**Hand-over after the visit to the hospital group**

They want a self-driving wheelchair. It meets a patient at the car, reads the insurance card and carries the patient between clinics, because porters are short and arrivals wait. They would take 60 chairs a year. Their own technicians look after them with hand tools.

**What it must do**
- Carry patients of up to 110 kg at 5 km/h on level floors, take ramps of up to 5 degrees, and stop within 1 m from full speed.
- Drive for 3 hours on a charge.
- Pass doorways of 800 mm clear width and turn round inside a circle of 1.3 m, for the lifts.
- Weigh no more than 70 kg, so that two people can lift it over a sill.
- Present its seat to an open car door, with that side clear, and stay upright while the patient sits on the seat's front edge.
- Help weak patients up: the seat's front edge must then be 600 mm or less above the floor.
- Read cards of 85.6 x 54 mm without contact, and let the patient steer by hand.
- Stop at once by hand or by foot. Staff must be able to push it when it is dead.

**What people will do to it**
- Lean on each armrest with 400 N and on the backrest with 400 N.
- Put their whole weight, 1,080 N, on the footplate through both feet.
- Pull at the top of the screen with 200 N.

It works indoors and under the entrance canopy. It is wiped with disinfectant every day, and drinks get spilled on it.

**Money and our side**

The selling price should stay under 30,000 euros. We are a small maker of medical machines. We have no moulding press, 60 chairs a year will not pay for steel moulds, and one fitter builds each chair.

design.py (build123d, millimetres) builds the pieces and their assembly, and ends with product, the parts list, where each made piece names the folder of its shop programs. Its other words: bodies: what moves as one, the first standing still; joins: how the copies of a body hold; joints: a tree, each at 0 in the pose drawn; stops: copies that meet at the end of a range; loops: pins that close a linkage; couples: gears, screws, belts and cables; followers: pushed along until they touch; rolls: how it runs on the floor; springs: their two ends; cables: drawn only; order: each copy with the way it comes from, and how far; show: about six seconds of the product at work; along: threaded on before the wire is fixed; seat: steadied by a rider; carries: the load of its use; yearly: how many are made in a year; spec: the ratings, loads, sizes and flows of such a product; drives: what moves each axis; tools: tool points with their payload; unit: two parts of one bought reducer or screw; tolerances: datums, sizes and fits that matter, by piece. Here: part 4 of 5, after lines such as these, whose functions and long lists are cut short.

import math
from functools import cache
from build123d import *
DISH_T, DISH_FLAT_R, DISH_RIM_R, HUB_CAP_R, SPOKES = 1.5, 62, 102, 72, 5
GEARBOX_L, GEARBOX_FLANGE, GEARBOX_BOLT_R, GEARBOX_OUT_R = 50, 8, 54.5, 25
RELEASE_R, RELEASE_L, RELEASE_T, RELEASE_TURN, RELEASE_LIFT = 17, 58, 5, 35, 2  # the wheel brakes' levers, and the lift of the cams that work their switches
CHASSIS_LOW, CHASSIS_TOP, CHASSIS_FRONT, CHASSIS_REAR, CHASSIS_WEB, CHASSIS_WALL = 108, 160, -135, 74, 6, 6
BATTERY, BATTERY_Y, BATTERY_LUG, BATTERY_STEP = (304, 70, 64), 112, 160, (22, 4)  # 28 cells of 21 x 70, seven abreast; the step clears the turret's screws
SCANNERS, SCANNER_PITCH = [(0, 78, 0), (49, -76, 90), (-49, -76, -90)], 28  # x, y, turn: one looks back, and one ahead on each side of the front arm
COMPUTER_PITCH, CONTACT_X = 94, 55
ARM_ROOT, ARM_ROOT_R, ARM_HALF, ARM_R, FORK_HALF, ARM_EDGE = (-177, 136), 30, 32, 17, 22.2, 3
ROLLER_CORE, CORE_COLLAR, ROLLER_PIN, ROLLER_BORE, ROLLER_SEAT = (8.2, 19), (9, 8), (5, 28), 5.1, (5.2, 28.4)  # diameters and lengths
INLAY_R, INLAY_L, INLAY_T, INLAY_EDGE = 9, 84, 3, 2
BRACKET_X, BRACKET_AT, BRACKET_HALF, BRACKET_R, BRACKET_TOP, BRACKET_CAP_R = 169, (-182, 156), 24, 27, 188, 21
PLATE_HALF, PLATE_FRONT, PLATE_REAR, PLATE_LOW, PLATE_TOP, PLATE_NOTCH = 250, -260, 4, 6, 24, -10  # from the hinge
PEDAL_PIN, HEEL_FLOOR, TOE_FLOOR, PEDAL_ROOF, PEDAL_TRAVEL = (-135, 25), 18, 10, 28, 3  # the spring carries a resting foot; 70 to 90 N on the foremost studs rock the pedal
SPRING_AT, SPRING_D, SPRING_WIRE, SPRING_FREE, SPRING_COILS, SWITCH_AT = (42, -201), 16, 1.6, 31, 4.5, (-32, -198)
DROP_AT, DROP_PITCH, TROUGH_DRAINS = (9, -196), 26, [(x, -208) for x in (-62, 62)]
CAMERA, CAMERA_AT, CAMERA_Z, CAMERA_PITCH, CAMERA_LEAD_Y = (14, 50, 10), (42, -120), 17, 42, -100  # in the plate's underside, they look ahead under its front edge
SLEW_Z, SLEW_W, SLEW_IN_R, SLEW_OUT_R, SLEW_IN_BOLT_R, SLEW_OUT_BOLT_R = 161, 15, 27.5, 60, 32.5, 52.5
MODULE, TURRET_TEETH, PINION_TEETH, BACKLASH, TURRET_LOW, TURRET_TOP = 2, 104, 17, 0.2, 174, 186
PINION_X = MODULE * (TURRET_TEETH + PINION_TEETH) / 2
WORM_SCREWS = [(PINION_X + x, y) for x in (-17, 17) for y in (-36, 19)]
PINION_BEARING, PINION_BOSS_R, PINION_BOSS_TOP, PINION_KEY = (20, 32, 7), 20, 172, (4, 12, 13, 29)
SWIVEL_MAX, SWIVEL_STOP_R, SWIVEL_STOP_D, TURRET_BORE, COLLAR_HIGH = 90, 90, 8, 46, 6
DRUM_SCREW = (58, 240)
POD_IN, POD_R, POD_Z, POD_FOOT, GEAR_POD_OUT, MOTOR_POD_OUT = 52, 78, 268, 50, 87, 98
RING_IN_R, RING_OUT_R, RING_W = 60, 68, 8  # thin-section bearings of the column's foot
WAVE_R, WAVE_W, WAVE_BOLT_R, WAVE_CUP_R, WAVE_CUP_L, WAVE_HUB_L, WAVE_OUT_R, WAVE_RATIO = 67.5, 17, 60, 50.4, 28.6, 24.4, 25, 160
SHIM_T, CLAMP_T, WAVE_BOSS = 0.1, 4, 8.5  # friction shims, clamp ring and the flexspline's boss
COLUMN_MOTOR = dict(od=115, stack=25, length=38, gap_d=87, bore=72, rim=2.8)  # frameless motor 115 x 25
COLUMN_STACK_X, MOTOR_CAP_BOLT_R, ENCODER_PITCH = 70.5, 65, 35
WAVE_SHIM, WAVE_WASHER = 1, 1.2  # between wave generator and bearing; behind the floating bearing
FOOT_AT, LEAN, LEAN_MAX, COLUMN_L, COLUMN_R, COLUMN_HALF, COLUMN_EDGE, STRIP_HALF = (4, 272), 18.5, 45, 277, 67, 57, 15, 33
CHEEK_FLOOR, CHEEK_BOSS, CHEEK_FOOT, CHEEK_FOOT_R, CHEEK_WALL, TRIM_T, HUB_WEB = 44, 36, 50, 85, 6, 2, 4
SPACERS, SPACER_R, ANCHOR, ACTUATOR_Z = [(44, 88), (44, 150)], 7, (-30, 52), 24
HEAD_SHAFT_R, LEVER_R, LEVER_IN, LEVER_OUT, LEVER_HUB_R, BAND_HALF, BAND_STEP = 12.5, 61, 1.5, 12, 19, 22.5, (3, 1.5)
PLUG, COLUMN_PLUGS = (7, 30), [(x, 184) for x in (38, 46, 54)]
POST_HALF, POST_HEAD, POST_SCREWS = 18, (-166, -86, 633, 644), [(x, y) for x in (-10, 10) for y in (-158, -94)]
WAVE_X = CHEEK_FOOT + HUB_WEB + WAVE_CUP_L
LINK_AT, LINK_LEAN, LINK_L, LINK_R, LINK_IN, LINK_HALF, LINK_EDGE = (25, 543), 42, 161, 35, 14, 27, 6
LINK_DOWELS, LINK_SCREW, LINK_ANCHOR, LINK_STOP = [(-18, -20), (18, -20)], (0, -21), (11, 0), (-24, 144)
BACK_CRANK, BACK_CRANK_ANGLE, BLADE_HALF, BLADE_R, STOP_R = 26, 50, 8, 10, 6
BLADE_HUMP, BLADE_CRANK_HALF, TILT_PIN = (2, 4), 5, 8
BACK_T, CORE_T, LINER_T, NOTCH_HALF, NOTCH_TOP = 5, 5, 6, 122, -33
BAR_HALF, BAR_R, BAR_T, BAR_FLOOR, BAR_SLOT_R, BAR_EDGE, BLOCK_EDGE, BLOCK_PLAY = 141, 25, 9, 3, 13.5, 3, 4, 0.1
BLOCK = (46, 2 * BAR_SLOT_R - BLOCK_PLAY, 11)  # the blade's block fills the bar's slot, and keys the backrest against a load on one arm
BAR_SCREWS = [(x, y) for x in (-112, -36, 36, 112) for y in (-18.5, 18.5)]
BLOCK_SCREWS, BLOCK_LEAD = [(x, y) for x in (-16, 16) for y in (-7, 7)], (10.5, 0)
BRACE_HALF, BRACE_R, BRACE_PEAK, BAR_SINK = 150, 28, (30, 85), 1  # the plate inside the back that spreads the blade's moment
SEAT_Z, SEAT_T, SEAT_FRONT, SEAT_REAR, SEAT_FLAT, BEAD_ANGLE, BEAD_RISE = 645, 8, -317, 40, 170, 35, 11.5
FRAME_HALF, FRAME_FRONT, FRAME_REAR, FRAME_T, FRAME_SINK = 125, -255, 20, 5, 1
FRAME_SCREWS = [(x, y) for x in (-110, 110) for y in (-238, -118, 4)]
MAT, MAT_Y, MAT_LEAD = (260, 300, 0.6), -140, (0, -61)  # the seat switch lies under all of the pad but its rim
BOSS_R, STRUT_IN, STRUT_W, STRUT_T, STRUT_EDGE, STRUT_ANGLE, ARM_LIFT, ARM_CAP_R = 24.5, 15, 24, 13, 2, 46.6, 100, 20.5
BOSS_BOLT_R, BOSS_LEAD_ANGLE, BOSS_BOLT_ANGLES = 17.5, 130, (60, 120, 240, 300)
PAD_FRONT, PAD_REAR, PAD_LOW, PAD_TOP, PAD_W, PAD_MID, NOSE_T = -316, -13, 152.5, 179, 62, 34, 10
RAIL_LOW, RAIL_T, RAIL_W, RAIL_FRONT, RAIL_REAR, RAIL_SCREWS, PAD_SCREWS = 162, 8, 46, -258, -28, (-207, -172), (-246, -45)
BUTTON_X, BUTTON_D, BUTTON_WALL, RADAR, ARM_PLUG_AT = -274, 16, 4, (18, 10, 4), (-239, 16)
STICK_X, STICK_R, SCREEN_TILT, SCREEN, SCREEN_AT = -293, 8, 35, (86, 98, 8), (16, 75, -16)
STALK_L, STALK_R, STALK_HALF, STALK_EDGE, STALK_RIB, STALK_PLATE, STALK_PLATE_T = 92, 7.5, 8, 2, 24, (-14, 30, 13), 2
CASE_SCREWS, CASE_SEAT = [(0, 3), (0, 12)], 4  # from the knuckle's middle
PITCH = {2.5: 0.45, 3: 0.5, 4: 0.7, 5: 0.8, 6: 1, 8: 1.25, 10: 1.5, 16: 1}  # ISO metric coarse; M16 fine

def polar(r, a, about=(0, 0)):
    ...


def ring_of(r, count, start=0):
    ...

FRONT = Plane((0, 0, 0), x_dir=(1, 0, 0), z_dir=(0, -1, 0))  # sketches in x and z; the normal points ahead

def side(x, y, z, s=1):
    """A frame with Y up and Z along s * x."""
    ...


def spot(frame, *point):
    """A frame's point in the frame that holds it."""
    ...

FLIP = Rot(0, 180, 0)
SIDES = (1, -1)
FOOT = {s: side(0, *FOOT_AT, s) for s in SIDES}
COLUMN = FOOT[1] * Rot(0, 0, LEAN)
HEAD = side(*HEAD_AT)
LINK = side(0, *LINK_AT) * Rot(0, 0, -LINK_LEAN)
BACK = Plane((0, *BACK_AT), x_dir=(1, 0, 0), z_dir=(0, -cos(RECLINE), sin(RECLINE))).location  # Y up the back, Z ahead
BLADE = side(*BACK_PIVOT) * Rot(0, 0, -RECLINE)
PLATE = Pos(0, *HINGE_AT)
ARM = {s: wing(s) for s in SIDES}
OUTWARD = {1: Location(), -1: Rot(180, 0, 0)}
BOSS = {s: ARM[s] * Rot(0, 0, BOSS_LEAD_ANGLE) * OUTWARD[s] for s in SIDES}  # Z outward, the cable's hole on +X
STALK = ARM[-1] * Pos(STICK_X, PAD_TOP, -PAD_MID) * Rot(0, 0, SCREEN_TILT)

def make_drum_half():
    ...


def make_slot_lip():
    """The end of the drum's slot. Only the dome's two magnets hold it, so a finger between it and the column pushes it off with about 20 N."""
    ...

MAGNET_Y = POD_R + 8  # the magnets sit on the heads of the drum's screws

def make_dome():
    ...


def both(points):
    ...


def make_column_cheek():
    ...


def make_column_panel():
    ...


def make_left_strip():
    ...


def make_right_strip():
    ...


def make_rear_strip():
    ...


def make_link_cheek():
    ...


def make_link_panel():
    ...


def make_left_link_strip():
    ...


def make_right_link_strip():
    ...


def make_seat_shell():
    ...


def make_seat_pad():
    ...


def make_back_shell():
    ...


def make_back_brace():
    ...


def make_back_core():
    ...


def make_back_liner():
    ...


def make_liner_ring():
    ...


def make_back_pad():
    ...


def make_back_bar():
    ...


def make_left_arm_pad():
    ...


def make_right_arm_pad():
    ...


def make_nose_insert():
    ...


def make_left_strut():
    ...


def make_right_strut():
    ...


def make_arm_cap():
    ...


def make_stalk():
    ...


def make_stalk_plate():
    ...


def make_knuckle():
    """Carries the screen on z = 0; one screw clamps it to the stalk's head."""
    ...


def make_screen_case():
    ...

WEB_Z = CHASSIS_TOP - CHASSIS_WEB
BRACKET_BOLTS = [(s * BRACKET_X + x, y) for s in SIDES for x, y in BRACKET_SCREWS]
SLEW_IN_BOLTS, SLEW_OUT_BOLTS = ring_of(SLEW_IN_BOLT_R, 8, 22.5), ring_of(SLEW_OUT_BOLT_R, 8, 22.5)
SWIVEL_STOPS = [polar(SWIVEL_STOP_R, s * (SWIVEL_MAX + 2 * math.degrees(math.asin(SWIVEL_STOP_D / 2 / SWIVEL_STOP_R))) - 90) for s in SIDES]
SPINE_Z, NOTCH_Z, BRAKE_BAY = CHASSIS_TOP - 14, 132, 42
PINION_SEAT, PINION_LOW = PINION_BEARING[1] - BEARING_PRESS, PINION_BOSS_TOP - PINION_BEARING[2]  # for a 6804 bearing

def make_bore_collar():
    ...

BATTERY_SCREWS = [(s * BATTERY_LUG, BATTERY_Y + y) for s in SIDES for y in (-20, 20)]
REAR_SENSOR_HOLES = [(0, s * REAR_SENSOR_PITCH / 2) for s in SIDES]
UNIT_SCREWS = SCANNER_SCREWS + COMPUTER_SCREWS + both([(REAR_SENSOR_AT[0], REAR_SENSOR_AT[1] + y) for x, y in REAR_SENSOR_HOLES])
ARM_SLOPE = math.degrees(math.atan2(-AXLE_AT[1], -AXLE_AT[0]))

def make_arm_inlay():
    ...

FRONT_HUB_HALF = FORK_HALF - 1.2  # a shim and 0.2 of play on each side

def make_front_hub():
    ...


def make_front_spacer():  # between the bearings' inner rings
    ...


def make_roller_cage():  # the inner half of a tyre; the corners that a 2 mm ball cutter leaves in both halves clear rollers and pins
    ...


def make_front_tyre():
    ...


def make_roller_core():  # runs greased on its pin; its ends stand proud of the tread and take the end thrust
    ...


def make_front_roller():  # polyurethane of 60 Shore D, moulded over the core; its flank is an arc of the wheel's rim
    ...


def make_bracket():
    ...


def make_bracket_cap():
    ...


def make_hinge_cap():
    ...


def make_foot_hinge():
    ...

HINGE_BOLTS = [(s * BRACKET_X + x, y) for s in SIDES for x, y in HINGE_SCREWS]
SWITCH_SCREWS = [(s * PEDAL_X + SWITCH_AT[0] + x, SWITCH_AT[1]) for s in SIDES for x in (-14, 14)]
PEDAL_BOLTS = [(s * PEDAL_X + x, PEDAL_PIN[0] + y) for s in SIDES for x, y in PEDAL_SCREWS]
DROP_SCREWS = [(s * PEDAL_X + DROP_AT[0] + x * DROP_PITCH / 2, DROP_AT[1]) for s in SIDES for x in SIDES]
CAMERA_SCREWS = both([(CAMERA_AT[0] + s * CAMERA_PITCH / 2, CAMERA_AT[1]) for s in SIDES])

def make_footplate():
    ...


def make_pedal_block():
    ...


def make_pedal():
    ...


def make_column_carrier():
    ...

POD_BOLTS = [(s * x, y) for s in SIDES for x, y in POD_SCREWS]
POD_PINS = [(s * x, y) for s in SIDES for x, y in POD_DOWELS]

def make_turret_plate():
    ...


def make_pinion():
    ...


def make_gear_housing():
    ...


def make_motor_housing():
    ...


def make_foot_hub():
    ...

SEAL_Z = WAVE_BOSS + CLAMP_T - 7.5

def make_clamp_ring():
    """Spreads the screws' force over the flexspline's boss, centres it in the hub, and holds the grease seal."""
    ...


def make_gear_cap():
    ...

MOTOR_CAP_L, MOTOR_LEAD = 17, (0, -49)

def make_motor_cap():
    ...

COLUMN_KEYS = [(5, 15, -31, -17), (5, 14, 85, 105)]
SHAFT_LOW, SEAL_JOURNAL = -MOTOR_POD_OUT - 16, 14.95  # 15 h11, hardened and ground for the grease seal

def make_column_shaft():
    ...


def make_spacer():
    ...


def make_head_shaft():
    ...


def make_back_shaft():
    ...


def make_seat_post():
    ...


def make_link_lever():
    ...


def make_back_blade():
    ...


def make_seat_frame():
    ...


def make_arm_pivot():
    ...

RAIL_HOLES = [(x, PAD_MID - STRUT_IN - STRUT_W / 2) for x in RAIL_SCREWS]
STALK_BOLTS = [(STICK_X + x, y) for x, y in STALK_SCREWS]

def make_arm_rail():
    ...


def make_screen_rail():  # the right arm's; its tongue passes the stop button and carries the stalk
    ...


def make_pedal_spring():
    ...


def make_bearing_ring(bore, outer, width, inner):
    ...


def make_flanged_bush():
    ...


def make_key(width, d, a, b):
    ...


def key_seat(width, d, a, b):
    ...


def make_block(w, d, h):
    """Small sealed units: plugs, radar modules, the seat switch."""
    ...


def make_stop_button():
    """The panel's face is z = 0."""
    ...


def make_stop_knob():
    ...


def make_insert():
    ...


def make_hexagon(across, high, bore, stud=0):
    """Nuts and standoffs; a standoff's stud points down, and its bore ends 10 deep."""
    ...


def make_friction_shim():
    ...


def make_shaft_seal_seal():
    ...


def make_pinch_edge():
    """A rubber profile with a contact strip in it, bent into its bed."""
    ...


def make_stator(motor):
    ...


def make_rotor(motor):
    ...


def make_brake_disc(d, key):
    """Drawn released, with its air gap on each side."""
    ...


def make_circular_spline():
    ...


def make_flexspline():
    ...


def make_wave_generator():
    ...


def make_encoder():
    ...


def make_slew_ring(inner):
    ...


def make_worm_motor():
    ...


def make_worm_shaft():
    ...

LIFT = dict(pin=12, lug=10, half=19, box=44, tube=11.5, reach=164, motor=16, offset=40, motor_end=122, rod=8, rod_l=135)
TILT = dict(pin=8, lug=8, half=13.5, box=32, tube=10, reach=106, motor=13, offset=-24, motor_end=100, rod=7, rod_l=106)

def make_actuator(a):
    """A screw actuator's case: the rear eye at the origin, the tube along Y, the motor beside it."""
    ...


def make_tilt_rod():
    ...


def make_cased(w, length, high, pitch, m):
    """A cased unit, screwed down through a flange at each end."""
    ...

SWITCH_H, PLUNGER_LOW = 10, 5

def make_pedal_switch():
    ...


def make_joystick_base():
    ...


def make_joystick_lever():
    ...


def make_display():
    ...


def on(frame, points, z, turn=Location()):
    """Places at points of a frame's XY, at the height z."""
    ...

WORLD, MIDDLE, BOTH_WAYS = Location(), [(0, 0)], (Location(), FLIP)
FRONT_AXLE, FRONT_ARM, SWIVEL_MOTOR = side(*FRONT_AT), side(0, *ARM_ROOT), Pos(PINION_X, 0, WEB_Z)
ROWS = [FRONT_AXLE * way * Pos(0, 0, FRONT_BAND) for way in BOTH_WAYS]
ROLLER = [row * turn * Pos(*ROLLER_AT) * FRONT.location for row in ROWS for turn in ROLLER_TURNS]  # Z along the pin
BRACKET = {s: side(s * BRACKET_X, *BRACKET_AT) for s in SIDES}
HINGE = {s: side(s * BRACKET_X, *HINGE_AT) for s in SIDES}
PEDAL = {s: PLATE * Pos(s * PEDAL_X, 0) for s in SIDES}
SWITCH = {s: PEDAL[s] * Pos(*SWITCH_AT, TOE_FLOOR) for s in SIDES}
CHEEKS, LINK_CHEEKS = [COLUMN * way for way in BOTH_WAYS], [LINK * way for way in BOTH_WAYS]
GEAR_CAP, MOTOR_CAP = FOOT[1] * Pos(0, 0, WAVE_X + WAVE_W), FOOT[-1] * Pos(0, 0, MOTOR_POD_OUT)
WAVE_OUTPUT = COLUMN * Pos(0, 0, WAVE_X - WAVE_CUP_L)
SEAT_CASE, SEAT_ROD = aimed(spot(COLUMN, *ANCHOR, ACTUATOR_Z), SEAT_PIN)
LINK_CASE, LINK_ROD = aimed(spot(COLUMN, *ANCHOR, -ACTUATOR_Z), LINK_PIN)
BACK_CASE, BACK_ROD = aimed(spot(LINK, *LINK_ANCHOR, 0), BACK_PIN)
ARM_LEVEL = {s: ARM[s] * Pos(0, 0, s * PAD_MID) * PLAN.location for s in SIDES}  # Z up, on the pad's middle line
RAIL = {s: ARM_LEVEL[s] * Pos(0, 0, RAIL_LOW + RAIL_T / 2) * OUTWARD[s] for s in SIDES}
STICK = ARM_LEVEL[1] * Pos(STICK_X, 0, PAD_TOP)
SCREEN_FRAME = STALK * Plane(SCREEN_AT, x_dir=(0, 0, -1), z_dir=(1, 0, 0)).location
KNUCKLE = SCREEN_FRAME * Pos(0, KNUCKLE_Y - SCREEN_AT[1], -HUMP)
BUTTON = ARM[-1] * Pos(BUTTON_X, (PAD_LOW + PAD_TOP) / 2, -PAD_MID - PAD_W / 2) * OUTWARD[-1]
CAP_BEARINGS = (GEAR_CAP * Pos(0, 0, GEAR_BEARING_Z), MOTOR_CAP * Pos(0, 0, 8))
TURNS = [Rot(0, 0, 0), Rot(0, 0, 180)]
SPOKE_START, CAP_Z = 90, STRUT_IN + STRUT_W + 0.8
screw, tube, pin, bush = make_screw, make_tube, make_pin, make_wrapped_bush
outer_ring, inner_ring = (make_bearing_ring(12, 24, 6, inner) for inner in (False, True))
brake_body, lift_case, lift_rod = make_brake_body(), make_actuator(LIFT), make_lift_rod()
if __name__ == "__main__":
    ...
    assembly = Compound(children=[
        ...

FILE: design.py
        *[FRONT_AXLE * Rot(0, 0, ARM_SLOPE) * way * Pos(0, 0, ARM_HALF - INLAY_T + 1) * make_arm_inlay() for way in (Location(), Rot(180, 0, 0))],  # Arm inlay
        FRONT_AXLE * Pos(0, 0, -30) * pin(12, 60),  # Front axle-1
        FRONT_AXLE * make_front_hub(),  # Front hub-1
        *[row * make_roller_cage() for row in ROWS],  # Roller cage
        *[row * make_front_tyre() for row in ROWS],  # Front tyre
        *[p * make_front_roller() for p in ROLLER],  # Front roller
        *[p * make_roller_core() for p in ROLLER],  # Roller core
        *[p * Pos(0, 0, -ROLLER_PIN[1] / 2) * pin(*ROLLER_PIN) for p in ROLLER],  # Roller pin
        *[FRONT_AXLE * way * Pos(0, 0, FRONT_HUB_HALF - 6) * outer_ring for way in BOTH_WAYS],  # Front bearing outer
        *[FRONT_AXLE * way * Pos(0, 0, FRONT_HUB_HALF - 6) * inner_ring for way in BOTH_WAYS],  # Front bearing inner
        *[FRONT_AXLE * way * Pos(0, 0, FRONT_HUB_HALF) * tube(12.1, 17, 1) for way in BOTH_WAYS],  # Front shim
        FRONT_AXLE * make_front_spacer(),  # Front spacer-1

        *[BRACKET[s] * make_bracket() for s in SIDES],  # Bracket
        *[p * screw("ISO4762 M8x30") for p in on(WORLD, BRACKET_BOLTS, BRACKET_TOP - 14)],  # Bracket screw
        *[BRACKET[s] * way * Pos(0, 0, BRACKET_HALF - 1) * make_bracket_cap() for s in SIDES for way in BOTH_WAYS],  # Bracket cap
        *[HINGE[s] * way * Pos(0, 0, BRACKET_HALF) * make_hinge_cap() for s in SIDES for way in BOTH_WAYS],  # Hinge cap
        *[HINGE[s] * Pos(0, 0, -22.5) * pin(8, 45) for s in SIDES],  # Hinge pin
        *[HINGE[s] * Pos(0, 0, -10) * bush(7.98, 10, 20) for s in SIDES],  # Hinge bush
        *[HINGE[s] * make_foot_hinge() for s in SIDES],  # Foot hinge
        *[p * screw("ISO10642 M6x20") for p in on(PLATE, HINGE_BOLTS, -2, FLIP)],  # Hinge screw
        PLATE * make_footplate(),  # Footplate-1
        *[PEDAL[s] * Pos(0, PEDAL_PIN[0]) * make_pedal_block() for s in SIDES],  # Pedal block
        *[p * screw("ISO10642 M5x12") for p in on(PLATE, PEDAL_BOLTS, PLATE_LOW, FLIP)],  # Pedal screw
        *[PEDAL[s] * side(-50, *PEDAL_PIN) * pin(6, 100) for s in SIDES],  # Pedal pin
        *[PEDAL[s] * make_pedal() for s in SIDES],  # Pedal
        *[PEDAL[s] * Pos(*SPRING_AT, TOE_FLOOR - 1.5) * make_pedal_spring() for s in SIDES],  # Pedal spring
        *[SWITCH[s] * make_pedal_switch() for s in SIDES],  # Pedal switch
        *[SWITCH[s] * Pos(0, 0, PLUNGER_LOW) * tube(0, 4, PEDAL_ROOF - 3 - TOE_FLOOR - PLUNGER_LOW) for s in SIDES],  # Switch plunger
        *[p * screw("ISO7380 M3x6") for p in on(PLATE, SWITCH_SCREWS, TOE_FLOOR + 3)],  # Switch screw
        *[PEDAL[s] * Pos(*DROP_AT, TOE_FLOOR) * Rot(0, 0, 90) * make_cased(14, 34, 5, DROP_PITCH, 3) for s in SIDES],  # Drop sensor
        *[p * screw("ISO7380 M3x6") for p in on(PLATE, DROP_SCREWS, TOE_FLOOR + 3)],  # Drop sensor screw
        *[p * make_cased(*CAMERA, CAMERA_PITCH, 3) for p in on(PLATE, both([CAMERA_AT]), CAMERA_Z, Rot(0, 0, 90) * FLIP)],  # Depth camera
        *[p * screw("ISO7380 M3x6") for p in on(PLATE, CAMERA_SCREWS, CAMERA_Z - 3, FLIP)],  # Camera screw

        Pos(0, 0, SLEW_Z) * make_slew_ring(True),  # Swivel bearing inner-1
        Pos(0, 0, SLEW_Z) * make_slew_ring(False),  # Swivel bearing outer-1
        *[p * screw("ISO4762 M5x25") for p in on(WORLD, SLEW_IN_BOLTS, SPINE_Z, FLIP)],  # Swivel inner screw
        *[p * screw("ISO4762 M5x16") for p in on(WORLD, SLEW_OUT_BOLTS, SLEW_Z + 5.4, FLIP)],  # Swivel outer screw
        SWIVEL_MOTOR * make_worm_motor(),  # Swivel motor-1
        SWIVEL_MOTOR * Rot(0, 0, -90) * make_worm_shaft(),  # Swivel motor shaft-1
        SWIVEL_MOTOR * Rot(0, 0, -90) * key_seat(*PINION_KEY) * make_key(*PINION_KEY),  # Pinion key-1
        *[p * screw("ISO4762 M4x10") for p in on(WORLD, WORM_SCREWS, CHASSIS_TOP)],  # Swivel motor screw
        Pos(PINION_X, 0, PINION_LOW) * make_bearing_ring(*PINION_BEARING, False),  # Pinion bearing outer-1
        Pos(PINION_X, 0, PINION_LOW) * make_bearing_ring(*PINION_BEARING, True),  # Pinion bearing inner-1
        Pos(PINION_X, 0, PINION_LOW) * make_pinion(),  # Pinion-1
        *[p * pin(SWIVEL_STOP_D, 14) for p in on(WORLD, SWIVEL_STOPS, WEB_Z)],  # Swivel stop pin
        Pos(0, -SWIVEL_STOP_R, TURRET_TOP - 24) * pin(SWIVEL_STOP_D, 24),  # Turret stop pin-1
        Pos(0, 0, TURRET_LOW) * make_turret_plate(),  # Turret plate-1
        Pos(0, 0, TURRET_TOP) * make_bore_collar(),  # Bore collar-1
        *[p * pin(6, 16) for p in on(WORLD, POD_PINS, TURRET_TOP - 8)],  # Housing dowel
        *[p * screw("ISO4762 M8x20") for p in on(WORLD, POD_BOLTS, TURRET_LOW + 3, FLIP)],  # Housing screw
        FOOT[1] * make_gear_housing(),  # Gear housing-1
        FOOT[1] * make_motor_housing(),  # Motor housing-1
        *[FOOT[s] * Pos(0, 0, POD_IN) * make_bearing_ring(2 * RING_IN_R, 2 * RING_OUT_R, RING_W, False) for s in SIDES],  # Foot bearing outer
        *[FOOT[s] * Pos(0, 0, POD_IN) * make_bearing_ring(2 * RING_IN_R, 2 * RING_OUT_R, RING_W, True) for s in SIDES],  # Foot bearing inner
        FOOT[1] * Pos(0, 0, WAVE_X) * make_circular_spline(),  # Circular spline-1
        COLUMN * Pos(0, 0, WAVE_X) * make_flexspline(),  # Flexspline-1
        FOOT[1] * Pos(0, 0, WAVE_X) * make_wave_generator(),  # Wave generator-1
        GEAR_CAP * make_gear_cap(),  # Gear cap-1
        *[p * screw("ISO4762 M6x30") for p in on(GEAR_CAP, ring_of(WAVE_BOLT_R, 12), 4)],  # Gear cap screw
        MOTOR_CAP * make_motor_cap(),  # Motor cap-1
        *[p * screw("ISO4762 M5x12") for p in on(MOTOR_CAP, ring_of(MOTOR_CAP_BOLT_R, 6), 4)],  # Motor cap screw
        *[f * outer_ring for f in CAP_BEARINGS],  # Cap bearing outer
        *[f * inner_ring for f in CAP_BEARINGS],  # Cap bearing inner
        CAP_BEARINGS[0] * FLIP * tube(12.1, 15.5, WAVE_SHIM),  # Wave shim-1
        CAP_BEARINGS[1] * Pos(0, 0, 6) * tube(19.5, 23.6, WAVE_WASHER),  # Wave washer-1
        MOTOR_CAP * Pos(0, 0, MOTOR_CAP_L) * make_encoder(),  # Encoder-1
        FOOT[-1] * Pos(0, 0, -SHAFT_LOW) * tube(0, 6, 2.5),  # Encoder magnet-1
        *[p * screw("ISO7380 M3x8") for p in on(MOTOR_CAP, both([(ENCODER_PITCH / 2, 0)]), MOTOR_CAP_L + 2)],  # Encoder screw
        FOOT[-1] * Pos(0, 0, COLUMN_STACK_X) * make_stator(COLUMN_MOTOR),  # Column stator-1
        FOOT[-1] * Pos(0, 0, COLUMN_STACK_X - 2) * make_rotor(COLUMN_MOTOR),  # Column rotor-1
        FOOT[-1] * Pos(0, 0, COLUMN_STACK_X - 2) * make_column_carrier(),  # Column carrier-1
        FOOT[1] * make_column_shaft(),  # Column shaft-1
        FOOT[1] * key_seat(*COLUMN_KEYS[0]) * make_key(*COLUMN_KEYS[0]),  # Column brake key-1
        FOOT[1] * key_seat(*COLUMN_KEYS[1]) * make_key(*COLUMN_KEYS[1]),  # Wave key-1
        COLUMN * Pos(0, 0, -CHEEK_BOSS) * brake_body,  # Column brake-1
        FOOT[1] * Pos(0, 0, -CHEEK_BOSS) * make_brake_disc(15.04, COLUMN_KEYS[0][0]),  # Column brake disc-1
        *[turn * make_drum_half() for turn in TURNS],  # Drum half
        *[p * screw("ISO4762 M4x10") for turn in TURNS for p in on(turn * FRONT.location, both([DRUM_SCREW]), POD_R + 4)],  # Drum screw
        *[turn * make_dome() for turn in TURNS],  # Dome
        *[turn * make_slot_lip() for turn in TURNS],  # Slot lip
        *[p * tube(0, 6, 3) for turn in TURNS for p in on(turn * FRONT.location, both([DRUM_SCREW]), MAGNET_Y)],  # Dome magnet

        *[f * make_column_cheek() for f in CHEEKS],  # Column cheek
        *[f * Pos(0, 0, COLUMN_HALF - TRIM_T) * make_column_panel() for f in CHEEKS],  # Column panel
        COLUMN * Rot(0, 0, 90) * make_left_strip(),  # Left strip-1
        COLUMN * Rot(0, 0, 90) * make_right_strip(),  # Right strip-1
        COLUMN * make_pinch_edge(),  # Pinch edge-1
        *[COLUMN * Plane((COLUMN_R - 0.5, 0, z), x_dir=(0, -1, 0), z_dir=(-1, 0, 0)).location * make_rear_strip() for z in (0.1, -STRIP_HALF)],  # Rear strip
        *[f * Pos(0, 0, CHEEK_FOOT) * make_foot_hub() for f in CHEEKS],  # Foot hub
        *[f * make_friction_shim() for f in (*(cheek * Pos(0, 0, CHEEK_FOOT) for cheek in CHEEKS), WAVE_OUTPUT * Pos(0, 0, -SHIM_T))],  # Friction shim
        WAVE_OUTPUT * make_clamp_ring(),  # Clamp ring-1
        WAVE_OUTPUT * Pos(0, 0, SEAL_Z) * make_shaft_seal_seal(),  # Shaft seal-1
        *[p * screw("ISO4762 M6x30") for p in on(WAVE_OUTPUT, ring_of(WAVE_OUT_R, 8, 22.5), WAVE_BOSS + CLAMP_T)],  # Flexspline screw
        *[p * screw("ISO4762 M6x16") for p in on(CHEEKS[1], ring_of(WAVE_OUT_R, 8, 22.5), CHEEK_FOOT + HUB_WEB - SHIM_T)],  # Hub screw
        *[p * make_spacer() for p in on(COLUMN, SPACERS, 0)],  # Spacer
        *[p * way * Pos(0, 0, COLUMN_HALF - TRIM_T - 4.6) * screw("ISO7380 M8x16") for way in BOTH_WAYS for p in on(COLUMN, SPACERS, 0)],  # Spacer screw
        COLUMN * Pos(*ANCHOR, -CHEEK_FOOT) * pin(LIFT["pin"], 2 * CHEEK_FOOT),  # Anchor pin-1
        COLUMN * Pos(*ANCHOR, -4.9) * tube(12.2, 18, 9.8),  # Anchor sleeve-1
        *[p * make_block(PLUG[0], PLUG[1], PLUG[0]) for p in on(COLUMN, COLUMN_PLUGS, -CHEEK_FLOOR)],  # Column plug
        HEAD * make_head_shaft(),  # Head shaft-1
        *[HEAD * way * Pos(0, 0, COLUMN_HALF - TRIM_T - 3.5) * screw("ISO7380 M6x16") for way in BOTH_WAYS],  # Head screw
        *[f * lift_case for f in (SEAT_CASE, LINK_CASE)],  # Lift actuator
        *[f * lift_rod for f in (SEAT_ROD, LINK_ROD)],  # Lift rod
        *[f * Pos(0, 0, LEVER_IN - ACTUATOR_Z) * pin(LIFT["pin"], 40) for f in (SEAT_ROD, LINK_ROD * FLIP)],  # Crank pin
        *[HEAD * way * end * make_flanged_bush() for way in BOTH_WAYS for end in (WORLD, Pos(0, 0, CHEEK_FLOOR) * FLIP)],  # Head bush

        HEAD * make_seat_post(),  # Seat post-1
        WORLD * make_seat_frame(),  # Seat frame-1
        *[p * screw("ISO10642 M6x20") for p in on(WORLD, POST_SCREWS, SEAT_Z + SEAT_T)],  # Post screw
        Pos(0, 0, SEAT_Z) * make_seat_shell(),  # Seat shell-1
        *[p * screw("ISO10642 M5x12") for p in on(WORLD, FRAME_SCREWS, SEAT_Z + SEAT_T - FRAME_SINK)],  # Seat screw
        Pos(0, MAT_Y, SEAT_Z + SEAT_T) * make_block(*MAT),  # Seat switch-1
        Pos(0, 0, SEAT_Z + SEAT_T) * make_seat_pad(),  # Seat pad-1

        LINK * make_link_lever(),  # Link lever-1
        *[f * make_link_cheek() for f in LINK_CHEEKS],  # Link cheek
        *[f * Pos(0, 0, LINK_HALF - TRIM_T) * make_link_panel() for f in LINK_CHEEKS],  # Link panel
        LINK * make_left_link_strip(),  # Left link strip-1
        LINK * make_right_link_strip(),  # Right link strip-1
        *[p * pin(8, 40) for p in on(LINK, LINK_DOWELS + [LINK_ANCHOR], -20)],  # Link pin
        LINK * Pos(*LINK_STOP, -20) * pin(2 * STOP_R, 40),  # Back stop pin-1
        LINK * Pos(0, LINK_L) * make_back_shaft(),  # Back shaft-1
        *[p * screw("ISO7380 M6x16") for f in LINK_CHEEKS for p in on(f, [LINK_SCREW, (0, LINK_L)], LINK_HALF - TRIM_T - 3.5)],  # Link screw
        BACK_CASE * make_actuator(TILT),  # Tilt actuator-1
        BACK_ROD * make_tilt_rod(),  # Tilt rod-1
        BACK_ROD * Pos(0, 0, -10) * pin(TILT_PIN, 20),  # Tilt pin-1

        BLADE * make_back_blade(),  # Back blade-1
        *[BLADE * way * Pos(0, 0, 1) * bush(12, 14, 12) for way in BOTH_WAYS],  # Blade bush
        *[BACK * Pos(s * (BLOCK_LEAD[0] + 0.3), BLOCK_LEAD[1], -BAR_FLOOR - BLOCK[2]) * tube(3.6, 4.9, 19) for s in SIDES],  # Cable bush
        BACK * FLIP * make_back_bar(),  # Back bar-1
        BACK * make_back_shell(),  # Back shell-1
        BACK * Pos(0, 0, BACK_T) * make_back_brace(),  # Back brace-1
        *[p * screw("ISO10642 M4x14") for p in on(BACK, BAR_SCREWS, BACK_T + CORE_T - BAR_SINK)],  # Bar screw
        *[p * screw("ISO10642 M6x20") for p in on(BACK, BLOCK_SCREWS, BACK_T + CORE_T)],  # Blade screw
        BACK * Pos(0, 0, BACK_T) * make_back_core(),  # Back core-1
        BACK * Pos(0, 0, BACK_T + CORE_T) * make_back_liner(),  # Back liner-1
        BACK * Pos(0, 0, BACK_T + CORE_T + LINER_T) * make_back_pad(),  # Back pad-1
        *[BOSS[s] * Pos(0, 0, -BACK_T - CORE_T) * FLIP * make_liner_ring() for s in SIDES],  # Liner ring
        *[BOSS[s] * make_arm_pivot() for s in SIDES],  # Arm pivot
        *[p * screw("ISO7380 M6x12") for s in SIDES for p in on(BOSS[s], [polar(BOSS_BOLT_R, a) for a in BOSS_BOLT_ANGLES], -BACK_T, FLIP)],  # Pivot screw
        *[BOSS[s] * Pos(BOSS_BOLT_R, 0, -BACK_T) * tube(3.6, 5.9, 19) for s in SIDES],  # Pivot grommet
        *[BOSS[s] * Pos(-BOSS_BOLT_R, 0) * pin(8, 22) for s in SIDES],  # Arm stop pin
        *[BOSS[s] * Pos(0, 0, CAP_Z) * make_arm_cap() for s in SIDES],  # Arm cap
        *[BOSS[s] * Pos(0, 0, CAP_Z + 2) * screw("ISO7380 M6x12") for s in SIDES],  # Cap screw

        ARM[1] * make_left_strut(),  # Left strut-1
        ARM[-1] * make_right_strut(),  # Right strut-1
        *[BOSS[s] * Pos(0, 0, STRUT_IN + 2) * bush(20, 23, 20) for s in SIDES],  # Arm bush
        RAIL[1] * make_arm_rail(),  # Arm rail-1

        RAIL[-1] * make_screen_rail(),  # Screen rail-1
        *[p * OUTWARD[s] * Pos(0, 0, RAIL_T / 2) * screw("ISO7380 M6x16") for s in SIDES for p in on(RAIL[s], RAIL_HOLES, 0)],  # Rail screw
        ARM[1] * make_left_arm_pad(),  # Left arm pad-1
        ARM[-1] * make_right_arm_pad(),  # Right arm pad-1
        *[ARM_LEVEL[s] * Pos(x, 0, RAIL_LOW + RAIL_T) * FLIP * make_insert() for s in SIDES for x in PAD_SCREWS],  # Pad insert
        *[ARM_LEVEL[s] * Pos(x, 0, RAIL_LOW) * FLIP * screw("ISO7380 M4x12") for s in SIDES for x in PAD_SCREWS],  # Pad screw
        *[ARM_LEVEL[s] * Pos(0, 0, (PAD_LOW + PAD_TOP) / 2) * make_nose_insert() for s in SIDES],  # Nose insert
        *[ARM[s] * side(PAD_FRONT + 6, (PAD_LOW + PAD_TOP) / 2, s * PAD_MID) * Rot(0, 0, 90) * make_block(*RADAR) for s in SIDES],  # Radar
        *[ARM[s] * Pos(ARM_PLUG_AT[0], RAIL_LOW, s * ARM_PLUG_AT[1]) * Rot(90, 0, 0) * make_block(PLUG[1], PLUG[0], PLUG[0]) for s in SIDES],  # Arm plug
        BUTTON * make_stop_button(),  # Stop button-1
        BUTTON * make_stop_knob(),  # Stop knob-1
        BUTTON * Pos(0, 0, -BUTTON_WALL - 3) * make_hexagon(19, 3, BUTTON_D),  # Stop button nut-1
        STICK * make_joystick_base(),  # Joystick-1
        STICK * Pos(0, 0, -1) * make_joystick_lever(),  # Joystick lever-1
        ARM_LEVEL[-1] * Pos(STICK_X, 0, PAD_TOP) * make_stalk_plate(),  # Stalk plate-1
        STALK * make_stalk(),  # Stalk-1
        *[p * screw("ISO7380 M5x16") for p in on(RAIL[-1], STALK_BOLTS, RAIL_T / 2)],  # Stalk screw
        KNUCKLE * make_knuckle(),  # Knuckle-1
        STALK * Pos(0, STALK_L, STALK_HALF) * screw("ISO7380 M6x30"),  # Knuckle screw-1
        SCREEN_FRAME * make_screen_case(),  # Screen case-1
        *[p * screw("ISO7380 M4x12") for p in on(KNUCKLE, CASE_SCREWS, CASE_SEAT)],  # Case screw
        SCREEN_FRAME * Pos(0, 0, 2) * make_display(),  # Display-1
    ])


# ---- The product
ALU, HARD_ALU, SHEET_ALU, STEEL = "aluminium 6061-T6", "aluminium 7075-T6", "aluminium 5052-H32", "steel C45"
DARK, BLACK, GREY, SILVER, WHITE = "#333335 plastic", "#1d1d1f plastic", "#8c8c8e plastic", "#a9a9ab paint", "#f6f6f6 plastic"
DARK_PAINT, BRIGHT = "#303032 paint", "chrome"
MADE = {  # name: copies, material, finish
    "Chassis": (1, ALU, "aluminium"), "Base shell": (1, "PA6", DARK_PAINT), "Left deck": (1, "ABS", GREY), "Right deck": (1, "ABS", GREY),
    "Left side panel": (1, "ABS", SILVER), "Right side panel": (1, "ABS", SILVER), "Wheel cover": (2, "PC", "clear"), "Light strip": (1, "acrylic", WHITE),
    "Post sleeve": (4, ALU, "aluminium"), "Web collar": (2, "PETG", BLACK), "Bore collar": (1, "PETG", BLACK),
    "Belly plate": (1, SHEET_ALU, DARK_PAINT), "Belly pan": (1, "PETG", BLACK), "Charge contact": (2, "brass C360", "brass"), "Control board": (1, "FR4", "green plastic"),
    "Drive housing": (2, ALU, DARK_PAINT), "Wheel carrier": (2, HARD_ALU, "aluminium"), "Wheel shaft": (2, STEEL, "steel"), "Motor can": (2, "PETG", DARK), "Rim": (2, ALU, "aluminium"),
    "Inner disc": (2, "ABS", DARK), "Trim ring": (2, "PETG", "#ff7a1c plastic"), "Wheel dish": (2, SHEET_ALU, BRIGHT), "Hub cap": (2, "PA12", BLACK), "Spoke": (2 * SPOKES, "PETG", WHITE),
    "Front arm": (1, HARD_ALU, DARK_PAINT), "Arm inlay": (2, "PETG", GREY), "Front hub": (1, ALU, "aluminium"), "Front spacer": (1, ALU, "aluminium"), "Front tyre": (2, ALU, DARK_PAINT),
    "Bracket": (2, ALU, DARK_PAINT), "Bracket cap": (4, "PETG", GREY), "Hinge cap": (4, "ABS", DARK), "Foot hinge": (2, HARD_ALU, DARK_PAINT), "Footplate": (1, ALU, DARK_PAINT),
    "Pedal block": (2, ALU, "aluminium"), "Pedal": (2, "ABS", WHITE), "Pedal spring": (2, "spring steel", "steel"),
    "Pinion": (1, STEEL, "steel"), "Turret plate": (1, HARD_ALU, "aluminium"), "Gear housing": (1, ALU, DARK_PAINT), "Motor housing": (1, ALU, DARK_PAINT),
    "Gear cap": (1, ALU, "aluminium"), "Motor cap": (1, ALU, "aluminium"), "Column carrier": (1, HARD_ALU, "aluminium"), "Column shaft": (1, STEEL, "steel"),
    "Drum half": (2, "PA12", DARK), "Dome": (2, "PA12", "#e4e4e4 plastic"),
    "Column cheek": (2, ALU, BRIGHT), "Column panel": (2, SHEET_ALU, "#8f8f91 paint"), "Left strip": (1, "PETG", BLACK), "Right strip": (1, "PETG", BLACK), "Rear strip": (2, "ABS", BLACK),
    "Foot hub": (2, HARD_ALU, "aluminium"), "Clamp ring": (1, HARD_ALU, "aluminium"), "Spacer": (2, ALU, "aluminium"), "Head shaft": (1, STEEL, "steel"),
    "Seat post": (1, HARD_ALU, "#6e6e70 paint"), "Seat frame": (1, ALU, DARK_PAINT), "Seat shell": (1, "ABS", DARK), "Seat pad": (1, "foam", WHITE),
    "Link lever": (1, HARD_ALU, DARK_PAINT), "Link cheek": (2, ALU, BRIGHT), "Link panel": (2, SHEET_ALU, "#8f8f91 paint"), "Left link strip": (1, "PETG", BLACK), "Right link strip": (1, "PETG", BLACK),
    "Back shaft": (1, "alloy steel 42CrMo4", "steel"), "Back blade": (1, "alloy steel 42CrMo4", DARK_PAINT), "Back bar": (1, HARD_ALU, DARK_PAINT), "Back shell": (1, ALU, DARK_PAINT),
    "Back brace": (1, HARD_ALU, "aluminium"), "Back core": (1, "foam", DARK), "Back liner": (1, "ABS", "#e2e2e2 plastic"), "Back pad": (1, "foam", WHITE), "Liner ring": (2, "PETG", BLACK),
    "Arm pivot": (2, HARD_ALU, SILVER), "Arm cap": (2, ALU, DARK_PAINT), "Left strut": (1, HARD_ALU, SILVER), "Right strut": (1, HARD_ALU, SILVER), "Arm rail": (1, ALU, DARK_PAINT),
    "Left arm pad": (1, "PETG", DARK), "Right arm pad": (1, "PETG", DARK), "Nose insert": (2, "acrylic", WHITE), "Stalk": (1, ALU, BRIGHT), "Screen case": (1, "PA12", DARK),
    "Knuckle": (1, ALU, BRIGHT), "Stalk plate": (1, SHEET_ALU, BRIGHT), "Screen rail": (1, ALU, DARK_PAINT), "Slot lip": (2, "PA12", DARK),
    "Roller cage": (2, ALU, DARK_PAINT), "Front roller": (len(ROLLER), "TPU", BLACK), "Roller core": (len(ROLLER), "acetal (POM)", BLACK)}
STANDARD = {  # name: copies, standard; screws are set with thread locker, those of the strain wave set are of class 12.9
    "Deck screw": (4, "ISO10642 M5x20"), "Belly screw": (6, "ISO7380 M4x10"), "Clinch nut": (4, "CLINCH M4"), "Pan screw": (4, "ISO4762 M4x10"), "Contact nut": (2, "ISO4032 M5"),
    "Battery screw": (4, "ISO7380 M5x10"), "Tilt sensor screw": (2, "ISO7380 M3x8"), "Unit screw": (len(UNIT_SCREWS), "ISO7380 M3x8"), "Flange screw": (8, "ISO7380 M4x8"), "Board screw": (4, "ISO7380 M3x6"), "Hub magnet": (8, "MAGNET 10x3"),
    "Drive dowel": (4, "ISO2338 6x16"), "Drive screw": (8, "ISO4762 M6x20"), "Brake screw": (9, "ISO4762 M4x45"), "Gearbox screw": (12, "ISO4762 M5x16"), "Wheel screw": (16, "ISO4762 M6x16"),
    "Motor bearing outer": (2, "BEARING 6901"), "Motor bearing inner": (2, "BEARING 6901"), "Front bearing outer": (2, "BEARING 6901"), "Front bearing inner": (2, "BEARING 6901"),
    "Cap bearing outer": (2, "BEARING 6901"), "Cap bearing inner": (2, "BEARING 6901"), "Pinion bearing outer": (1, "BEARING 6804"), "Pinion bearing inner": (1, "BEARING 6804"),
    "Arm screw": (4, "ISO7380 M8x20"), "Front axle": (1, "ISO2338 12x60"), "Bracket screw": (8, "ISO4762 M8x30"), "Hinge screw": (8, "ISO10642 M6x20"),
    "Pedal screw": (4, "ISO10642 M5x12"), "Switch screw": (4, "ISO7380 M3x6"), "Drop sensor screw": (4, "ISO7380 M3x6"), "Swivel inner screw": (8, "ISO4762 M5x25"), "Swivel outer screw": (8, "ISO4762 M5x16"),
    "Swivel motor screw": (4, "ISO4762 M4x10"), "Housing dowel": (4, "ISO2338 6x16"), "Housing screw": (8, "ISO4762 M8x20"), "Gear cap screw": (12, "ISO4762 M6x30"),
    "Motor cap screw": (6, "ISO4762 M5x12"), "Encoder screw": (2, "ISO7380 M3x8"), "Drum screw": (4, "ISO4762 M4x10"), "Dome magnet": (4, "MAGNET 6x3"),
    "Flexspline screw": (8, "ISO4762 M6x30"), "Hub screw": (8, "ISO4762 M6x16"), "Spacer screw": (4, "ISO7380 M8x16"), "Head screw": (2, "ISO7380 M6x16"),
    "Post screw": (4, "ISO10642 M6x20"), "Seat screw": (6, "ISO10642 M5x12"), "Link screw": (4, "ISO7380 M6x16"),
    "Bar screw": (8, "ISO10642 M4x14"), "Blade screw": (4, "ISO10642 M6x20"), "Pivot screw": (8, "ISO7380 M6x12"), "Cap screw": (2, "ISO7380 M6x12"),
    "Rail screw": (4, "ISO7380 M6x16"), "Pad insert": (4, "INSERT M4x6"), "Pad screw": (4, "ISO7380 M4x12"),
    "Camera screw": (4, "ISO7380 M3x6"), "Stalk screw": (2, "ISO7380 M5x16"), "Knuckle screw": (1, "ISO7380 M6x30"), "Case screw": (2, "ISO7380 M4x12")}


def threads(points, m, a, b, male=False):
    return [{"male": male, "d": m, "pitch": PITCH[m], "from": [*p, a], "to": [*p, b]} for p in points]


def dowel(copies, d, length):
    return copies, f"hardened dowel pin {d} m6 x {length}, steel, ISO 8734", "hardened steel, 60 HRC", "ground steel", round(0.00617 * d * d * length), []


WHEEL_MOTOR_NAME, COLUMN_MOTOR_NAME = "frameless motor 100 x 15, 24 V, 2.4 N m, Hall sensors", "frameless motor 115 x 25, 24 V, 4.3 N m, Hall sensors"
GEARBOX, WAVE, BRAKE = "planetary wheel gearbox 10:1, 90 mm, sealed, flange output", "strain wave reducer, cup component set 40, 160 to 1, 294 N m", "spring-applied holding brake 5 N m, 24 V 0.8 A"
WHEEL_BRAKE, STOP_BUTTON = "spring-applied wheelchair brake 2 N m, 24 V 0.5 A, with latching hand release and its microswitch 30 V 1 A", "emergency stop button, 16 mm hole, latching, twist to release, two normally closed contacts, 30 V 1 A, IP65"
SLEW, RING, WORM = "bolted crossed roller bearing 55 x 120 x 15", "sealed thin-section four-point ball bearing 120 x 136 x 8", "self-locking worm gear motor 24 V 10 rpm 6 N m, holds 25 N m, keyed 12 shaft, with ten-turn feedback potentiometer"
LIFTER, TILTER = "linear actuator 24 V 6 kN, 10 kN static, stroke 80, self-locking, with safety nut and feedback", "linear seat actuator 24 V 5 kN, 15 kN static, stroke 40, self-locking steel screw, with safety nut and feedback"
STOP_SWITCH, JOYSTICK = "sealed plunger microswitch 30 V 5 A, two normally closed contacts", "Hall thumb joystick 5 V, two axes, each with two opposed outputs of 0.5 to 4.5 V, sprung to the centre"
ON_OFF, LINE_PLUG, PANEL_NUT = "flat push switch, 16 mm hole, latching, 30 V 2 A, IP67", "coded in-line plug and socket, 8 crimp contacts, 3 A", "panel nut M16 x 1"
BOUGHT = {  # name: copies, what it is, material, finish, grams, threads
    "Deck post": (4, "hexagon standoff M5 x 35, male and female", "steel", "zinc steel", 13, threads(MIDDLE, 5, 0, -6, True) + threads(MIDDLE, 5, 35, 25)),
    "Board post": (4, "hexagon standoff M3 x 8, male and female", "brass", "brass", 2, threads(MIDDLE, 3, 0, -6, True) + threads(MIDDLE, 3, 8, 2)),
    "LED bar": (1, "flexible side-bend LED strip 24 V 5 W", "PVC", WHITE, 25, []),
    "Battery": (1, "sealed lithium-ion pack 25.2 V 20 Ah 60 A with protection, thermistor, 60 A and 15 A fused outlets, switch input and switched charge port", "ABS", "#27405e plastic", 2700, threads([(x, y - BATTERY_Y) for x, y in BATTERY_SCREWS], 5, 0, 10)),
    "Scanner": (len(SCANNERS), "laser range scanner 5 V 1.5 W", "ABS", BLACK, 47, threads(both([(SCANNER_PITCH / 2, -SCANNER_PITCH / 2)]), 3, 0, 7)),
    "Computer": (1, "navigation computer 24 V 12 W with radio and CAN, coated circuits, gel-filled plugs", "aluminium", "aluminium", 210, threads(both([(COMPUTER_PITCH / 2, 0)]), 3, 0, 7)),
    "Tilt sensor": (1, "six-axis inertial and tilt sensor 24 V 0.5 W, CAN, IP67", "PA6", BLACK, 15, []), "Drop sensor": (2, "time-of-flight drop sensor 5 V 0.1 W, CAN", "PA6", BLACK, 3, []),
    "Depth camera": (2, "time-of-flight depth camera 5 V 1 W, 70 x 60 degrees, 4 m, 30 frames a second, with inclinometer, CAN, IP65", "PA6", BLACK, 12, []),
    "Rear sensor": (2, "wide-angle time-of-flight floor sensor 24 V 0.3 W, 64 zones, CAN, IP65", "PA6", BLACK, 8, threads(REAR_SENSOR_HOLES, 3, 0, 7)),
    "Pinch edge": (1, "miniature safety edge 24 x 5, 56 long, trips at 15 N, 8k2 end resistor, 30 V 10 mA", "rubber", "black rubber", 7, []),
    "Main switch": (1, ON_OFF, "PA6", GREY, 8, threads(MIDDLE, BUTTON_D, 0, -14, True)), "Main switch cap": (1, ON_OFF, "PA6", GREY, 1, []), "Main switch nut": (1, PANEL_NUT, "PA6", BLACK, 0.5, threads(MIDDLE, BUTTON_D, 0, 3)),
    "Radar": (2, "60 GHz radar module 5 V 0.3 W, CAN", "PA6", BLACK, 2, []), "Seat switch": (1, "foil seat occupancy mat 260 x 300, 30 V 0.1 A, with 1k series and 10k end resistors", "PET", BLACK, 40, []),
    "Stop button": (1, STOP_BUTTON, "PA6", "yellow plastic", 10, threads(MIDDLE, BUTTON_D, 0, -12, True)), "Stop knob": (1, STOP_BUTTON, "PA6", "red plastic", 4, []),
    "Stop button nut": (1, PANEL_NUT, "PA6", BLACK, 0.5, threads(MIDDLE, BUTTON_D, 0, 3)),
    "Column plug": (3, LINE_PLUG, "PA6", BLACK, 3, []), "Arm plug": (2, LINE_PLUG, "PA6", BLACK, 3, []),
    "Servo drive": (3, "brushless servo drive 24 V 20 A, 40 A peak, CAN, coated circuits, gel-filled plugs", "aluminium", "#2c4f8a paint", 110, []),
    "Contactor": (1, "sealed single-pole DC power relay 80 A, coil 24 V 0.1 A", "PA6", BLACK, 70, []),
    "Wheel stator": (2, WHEEL_MOTOR_NAME, "steel", "copper", 480, []), "Wheel rotor": (2, WHEEL_MOTOR_NAME, "steel", "steel", 190, []),
    "Column stator": (1, COLUMN_MOTOR_NAME, "steel", "copper", 920, []), "Column rotor": (1, COLUMN_MOTOR_NAME, "steel", "steel", 367, []),
    "Wheel brake": (2, WHEEL_BRAKE, "steel", "blackened steel", 590, []), "Wheel brake disc": (2, WHEEL_BRAKE, "steel", "steel", 60, []),
    "Brake lever": (2, WHEEL_BRAKE, "steel", "blackened steel", 55, [{"male": False, "d": 6, "pitch": PITCH[6], "from": [0, -RELEASE_L, 0], "to": [0, 10 - RELEASE_L, 0]}]),
    "Release switch": (2, WHEEL_BRAKE, "PA6", BLACK, 2, []), "Release plunger": (2, WHEEL_BRAKE, "PA6", "red plastic", 0.1, []),
    "Release handle": (2, "gear lever handle 8 x 63, M6, with ball knob 20", "steel", "red plastic", 30, threads(MIDDLE, 6, 0, -9, True)),
    "Column brake": (1, BRAKE + ", 15 bore", "steel", "blackened steel", 590, []), "Column brake disc": (1, BRAKE + ", 15 bore", "steel", "steel", 55, []),
    "Gearbox case": (2, GEARBOX, "steel", "blackened steel", 850, []), "Gearbox input": (2, GEARBOX, "steel", "steel", 60, []),
    "Gearbox output": (2, GEARBOX, "steel", "steel", 490, threads(ring_of(GEARBOX_OUT_R, 8), 6, GEARBOX_L, GEARBOX_L - 12)),
    "Wheel brake key": (2, "parallel key DIN 6885 A 3 x 3 x 12", "steel", "steel", 1, []), "Gearbox key": (2, "parallel key DIN 6885 A 4 x 4 x 14", "steel", "steel", 2, []),
    "Column brake key": (1, "parallel key DIN 6885 A 5 x 5 x 14", "steel", "steel", 3, []), "Pinion key": (1, "parallel key DIN 6885 A 4 x 4 x 16", "steel", "steel", 2, []), "Wave key": (1, "parallel key DIN 6885 A 5 x 5 x 20", "steel", "steel", 4, []),
    "Tyre": (2, "solid foamed polyurethane tyre 254 x 72", "rubber", "black rubber", 600, []),
    "Front shim": (2, "shim ring 12 x 17 x 1", "steel", "steel", 1, []), "Anchor sleeve": (1, "spacer sleeve 12 x 18 x 10", "acetal (POM)", WHITE, 2, []),
    "Wave shim": (1, "shim ring 12 x 15.5 x 1", "steel", "steel", 0.6, []), "Wave washer": (1, "wave spring washer for a 24 mm bearing seat, 2.4 high when free, 40 N at 1.2", "spring steel", "steel", 0.4, []),
    "Hinge bush": (2, "friction bush (tolerance ring) 8 x 10 x 20, 3 N m", "steel", "bronze", 4, []), "Blade bush": (2, "wrapped bush 12 x 14 x 12", "steel", "bronze", 4, []),
    "Arm bush": (2, "wrapped bush 20 x 23 x 20", "steel", "bronze", 15, []), "Head bush": (4, "flanged composite bush 25 x 28 x 16.5", "steel", "bronze", 20, []),
    "Cable bush": (2, "cable bush 3.6 x 5 x 19", "PA6", BLACK, 0.2, []),
    "Pivot grommet": (2, "cable bush 3.6 x 6 x 19", "PA6", BLACK, 0.4, []),
    "Pedal switch": (2, STOP_SWITCH, "PA6", BLACK, 6, []), "Switch plunger": (2, STOP_SWITCH, "PA6", "red plastic", 0.2, []),
    "Swivel bearing inner": (1, SLEW, "steel", "steel", 369, threads(SLEW_IN_BOLTS, 5, 0, SLEW_W)), "Swivel bearing outer": (1, SLEW, "steel", "steel", 631, []),
    "Swivel motor": (1, WORM, "zinc", "zinc steel", 540, threads([(x - PINION_X, y) for x, y in WORM_SCREWS], 4, 0, -6)), "Swivel motor shaft": (1, WORM, "steel", "steel", 55, []),
    "Foot bearing outer": (2, RING, "steel", "steel", 75, []), "Foot bearing inner": (2, RING, "steel", "steel", 65, []),
    "Circular spline": (1, WAVE, "steel", "steel", 850, []), "Flexspline": (1, WAVE, "steel", "steel", 340, []), "Wave generator": (1, WAVE, "steel", "steel", 510, []),
    "Encoder": (1, "magnetic multiturn absolute encoder 5 V", "PA6", BLACK, 12, []), "Encoder magnet": (1, "diametric magnet 6 x 2.5", "steel", "nickel", 0.5, []),
    "Lift actuator": (2, LIFTER, "aluminium", DARK_PAINT, 780, []), "Lift rod": (2, LIFTER, "steel", "steel", 170, []),
    "Tilt actuator": (1, TILTER, "aluminium", DARK_PAINT, 420, []), "Tilt rod": (1, TILTER, "steel", "steel", 110, []),
    "Crank pin": dowel(2, 12, 40), "Anchor pin": dowel(1, 12, 100), "Back stop pin": dowel(1, 12, 40), "Link pin": dowel(3, 8, 40), "Tilt pin": dowel(1, TILT_PIN, 20),
    "Hinge pin": dowel(2, 8, 45), "Pedal pin": dowel(2, 6, 100), "Arm stop pin": dowel(2, 8, 22), "Swivel stop pin": dowel(2, SWIVEL_STOP_D, 14), "Turret stop pin": dowel(1, SWIVEL_STOP_D, 24),
    "Roller pin": dowel(len(ROLLER), *ROLLER_PIN),
    "Friction shim": (3, "diamond-coated friction shim 33 x 64 x 0.1, eight holes on 50", "steel", "nickel", 2, []), "Shaft seal": (1, "rotary shaft seal 15 x 26 x 7, type A, nbr", "rubber", "black rubber", 5.5, []),
    "Joystick": (1, JOYSTICK, "PA6", BLACK, 14, []), "Joystick lever": (1, JOYSTICK, "PA6", BLACK, 2, []),
    "Display": (1, "touch display 4.5 inch with card reader, 5 V 2 W", "glass", BLACK, 75, [])}
COUNT = {name: entry[0] for table in (MADE, STANDARD, BOUGHT) for name, entry in table.items()}


def every(*names):
    return [f"{name}-{k + 1}" for name in names for k in range(COUNT[name])]


def share(part, *names, of=2):
    """The copies of one side (1 left, -1 right), or the numbered share of so many."""
    k = {1: 0, -1: 1}[part] if of == 2 else part
    return [copy for name in names for copy in every(name)[k * COUNT[name] // of:(k + 1) * COUNT[name] // of]]


def pairs(first, second, kind):
    """Joins each of the first copies to its share of the second."""
    first, second = (every(v) if isinstance(v, str) else v for v in (first, second))
    return [[copy, second[k * len(second) // len(first)], kind] for k, copy in enumerate(first)]


def way(frame, *direction):
    return [round(v, 5) for v in Vector(spot(frame, *(1000 * v for v in direction))).sub(frame.position) / 1000]


def put(copies, direction=None, travel=60):
    copies = every(copies) if isinstance(copies, str) and copies in COUNT else [copies] if isinstance(copies, str) else copies
    if direction is None:
        return {"put": copies}
    return {"put": copies, "path": direction} if isinstance(direction[0], list) else {"put": copies, "from": list(direction), "travel": travel}


def group(name, steps, direction, travel=60):
    return [{"group": name, "steps": steps}, put("@" + name, direction, travel)]


UP, DOWN, LEFT, RIGHT, AHEAD, REAR = (0, 0, 1), (0, 0, -1), (1, 0, 0), (-1, 0, 0), (0, -1, 0), (0, 1, 0)
HAND, RAILS = {1: "left", -1: "right"}, {1: "Arm rail", -1: "Screen rail"}
BACK_AHEAD = way(BACK, 0, 0, 1)


def drive_steps(s):
    mine, out, inward = lambda *names: share(s, *names), (s, 0, 0), (-s, 0, 0)
    rotor = [put(mine("Wheel shaft")), put(mine("Wheel carrier"), out), put(mine("Wheel rotor"), out), put(mine("Gearbox key"), UP, 10)]
    drive = [put(mine("Drive housing")), put(mine("Motor bearing outer", "Motor bearing inner"), out), put(mine("Wheel stator"), out), *group(f"{HAND[s]} rotor", rotor, out, 90),
             put(mine("Wheel brake key"), UP, 80), put(mine("Wheel brake", "Wheel brake disc", "Brake lever", "Release switch", "Release plunger"), inward, 30), put(share((1 - s) // 2, "Brake screw", of=3), inward),
             put(mine("Gearbox case", "Gearbox input", "Gearbox output"), out, 30), put(mine("Gearbox screw"), out)]
    return [put(mine("Drive dowel"), out, 20), *group(f"{HAND[s]} drive", drive, out), put(mine("Drive screw"), out, 130), put(mine("Motor can"), out, 110)]


def wheel_steps(s):
    mine, out = lambda *names: share(s, *names), (s, 0, 0)
    wheel = [put(mine("Rim")), put(mine("Tyre"), out, 80), put(mine("Trim ring"), out, 10), put(mine("Inner disc"), (-s, 0, 0), 10)]
    cap = [put(mine("Hub cap")), put(mine("Hub magnet"), (-s, 0, 0), 20), put(mine("Spoke"), out, 20)]
    return [*group(f"{HAND[s]} wheel", wheel, out, 90), put(mine("Wheel dish"), out), put(mine("Wheel screw"), out), *group(f"{HAND[s]} hub cap", cap, out),
            put(f"{HAND[s].title()} side panel", out, 40), put(mine("Wheel cover"), out)]


def arm_steps(s):
    mine, out, up = lambda *names: share(s, *names), way(BOSS[s], 0, 0, 1), way(ARM[s], 0, 1, 0)
    down, front = [-v for v in up], way(ARM[s], -1, 0, 0)
    facing = way(STALK, 1, 0, 0)
    screen = [put("Stalk"), put("Knuckle", out, 20), put("Knuckle screw", [-v for v in out], 40), put("Screen case", facing, 20), put("Case screw", facing, 30), put("Display", facing, 20)]
    fitting = [put(["Joystick-1", "Joystick lever-1"], up, 30)] if s > 0 else [put("Stalk plate", up, 10)]
    stalk = [] if s > 0 else [*group("screen", screen, up, 20), put("Stalk screw", down, 30)]
    button = [] if s > 0 else [put(["Stop button-1", "Stop knob-1"], out, 30), put("Stop button nut", [[-21 * v for v in out], [-21 * v + 30 * w for v, w in zip(out, down)]])]
    top = [put(f"{HAND[s].title()} arm pad"), put(mine("Pad insert"), down, 30), *group(f"{HAND[s]} nose", [put(mine("Nose insert")), put(mine("Radar"), [-v for v in front], 30)], front, 40), *button, *fitting]
    arm = [put(f"{HAND[s].title()} strut"), put(mine("Arm bush"), [-v for v in out], 30), put(RAILS[s], up, 10), put(mine("Rail screw"), up, 30), put(mine("Arm plug"), down, 10), *group(f"{HAND[s]} pad", top, up, 30), put(mine("Pad screw"), down, 30), *stalk]
    return [*group(f"{HAND[s]} arm", arm, out), put(mine("Arm cap"), out, 10), put(mine("Cap screw"), out, 20)]


def bracket_steps(s):
    caps = share(s, "Bracket cap")
    return group(f"{HAND[s]} bracket", [put(share(s, "Bracket")), put(caps[0], LEFT, 10), put(caps[1], RIGHT, 10)], AHEAD, 110)


ROLLER_SETS = list(zip(every("Roller core"), every("Front roller"), every("Roller pin"), ROLLER))


def row_steps(s):
    """Each roller is moulded over its core and laid into the cage on its pin; the tyre shuts them in."""
    out, rollers = (s, 0, 0), [entry for entry in ROLLER_SETS if entry[0] in share(s, "Roller core")]
    laid = [step for core, roller, pin, frame in rollers for step in group(roller.lower(), [put(core), put(roller, way(frame, 0, 0, 1), 30), put(pin, way(frame, 0, 0, 1), 40)], out, 20)]
    return group(f"{HAND[s]} row", [put(share(s, "Roller cage")), *laid, put(share(s, "Front tyre"), out, 20)], out, 30)


def lever_steps(lever, s):
    mine, out = lambda *names: share(s, *names), (s, 0, 0)
    return [put(lever), put(mine("Head bush")[:1], (-s, 0, 0), 30), put(mine("Head bush")[1:], out, 30), put(mine("Crank pin"), out), put(mine("Lift actuator", "Lift rod"), out)]


BLADE_STEPS = [put("Back blade"), put("Blade bush-1", LEFT, 20), put("Blade bush-2", RIGHT, 20), put("Cable bush", BACK_AHEAD, 30), put(["Tilt actuator-1", "Tilt rod-1"], way(BACK_ROD, 0, -1, 0), 30), put("Tilt pin", LEFT, 30)]
LINK_STEPS = [*lever_steps("Link lever", -1), put("Link cheek-2", RIGHT, 30), put(every("Link pin", "Back stop pin"), LEFT), put("Back shaft", LEFT), put(share(-1, "Link screw"), RIGHT, 30), put("Right link strip", LEFT),
              *group("blade", BLADE_STEPS, LEFT), put("Left link strip", LEFT), put("Link cheek-1", LEFT), put(share(1, "Link screw"), LEFT, 30), put("Link panel-1", LEFT, 10), put("Link panel-2", RIGHT, 10)]
COLUMN_ROTOR_STEPS = [put("Column shaft"), put("Column carrier", RIGHT), put("Column rotor", RIGHT), put("Column brake key", UP, 10)]
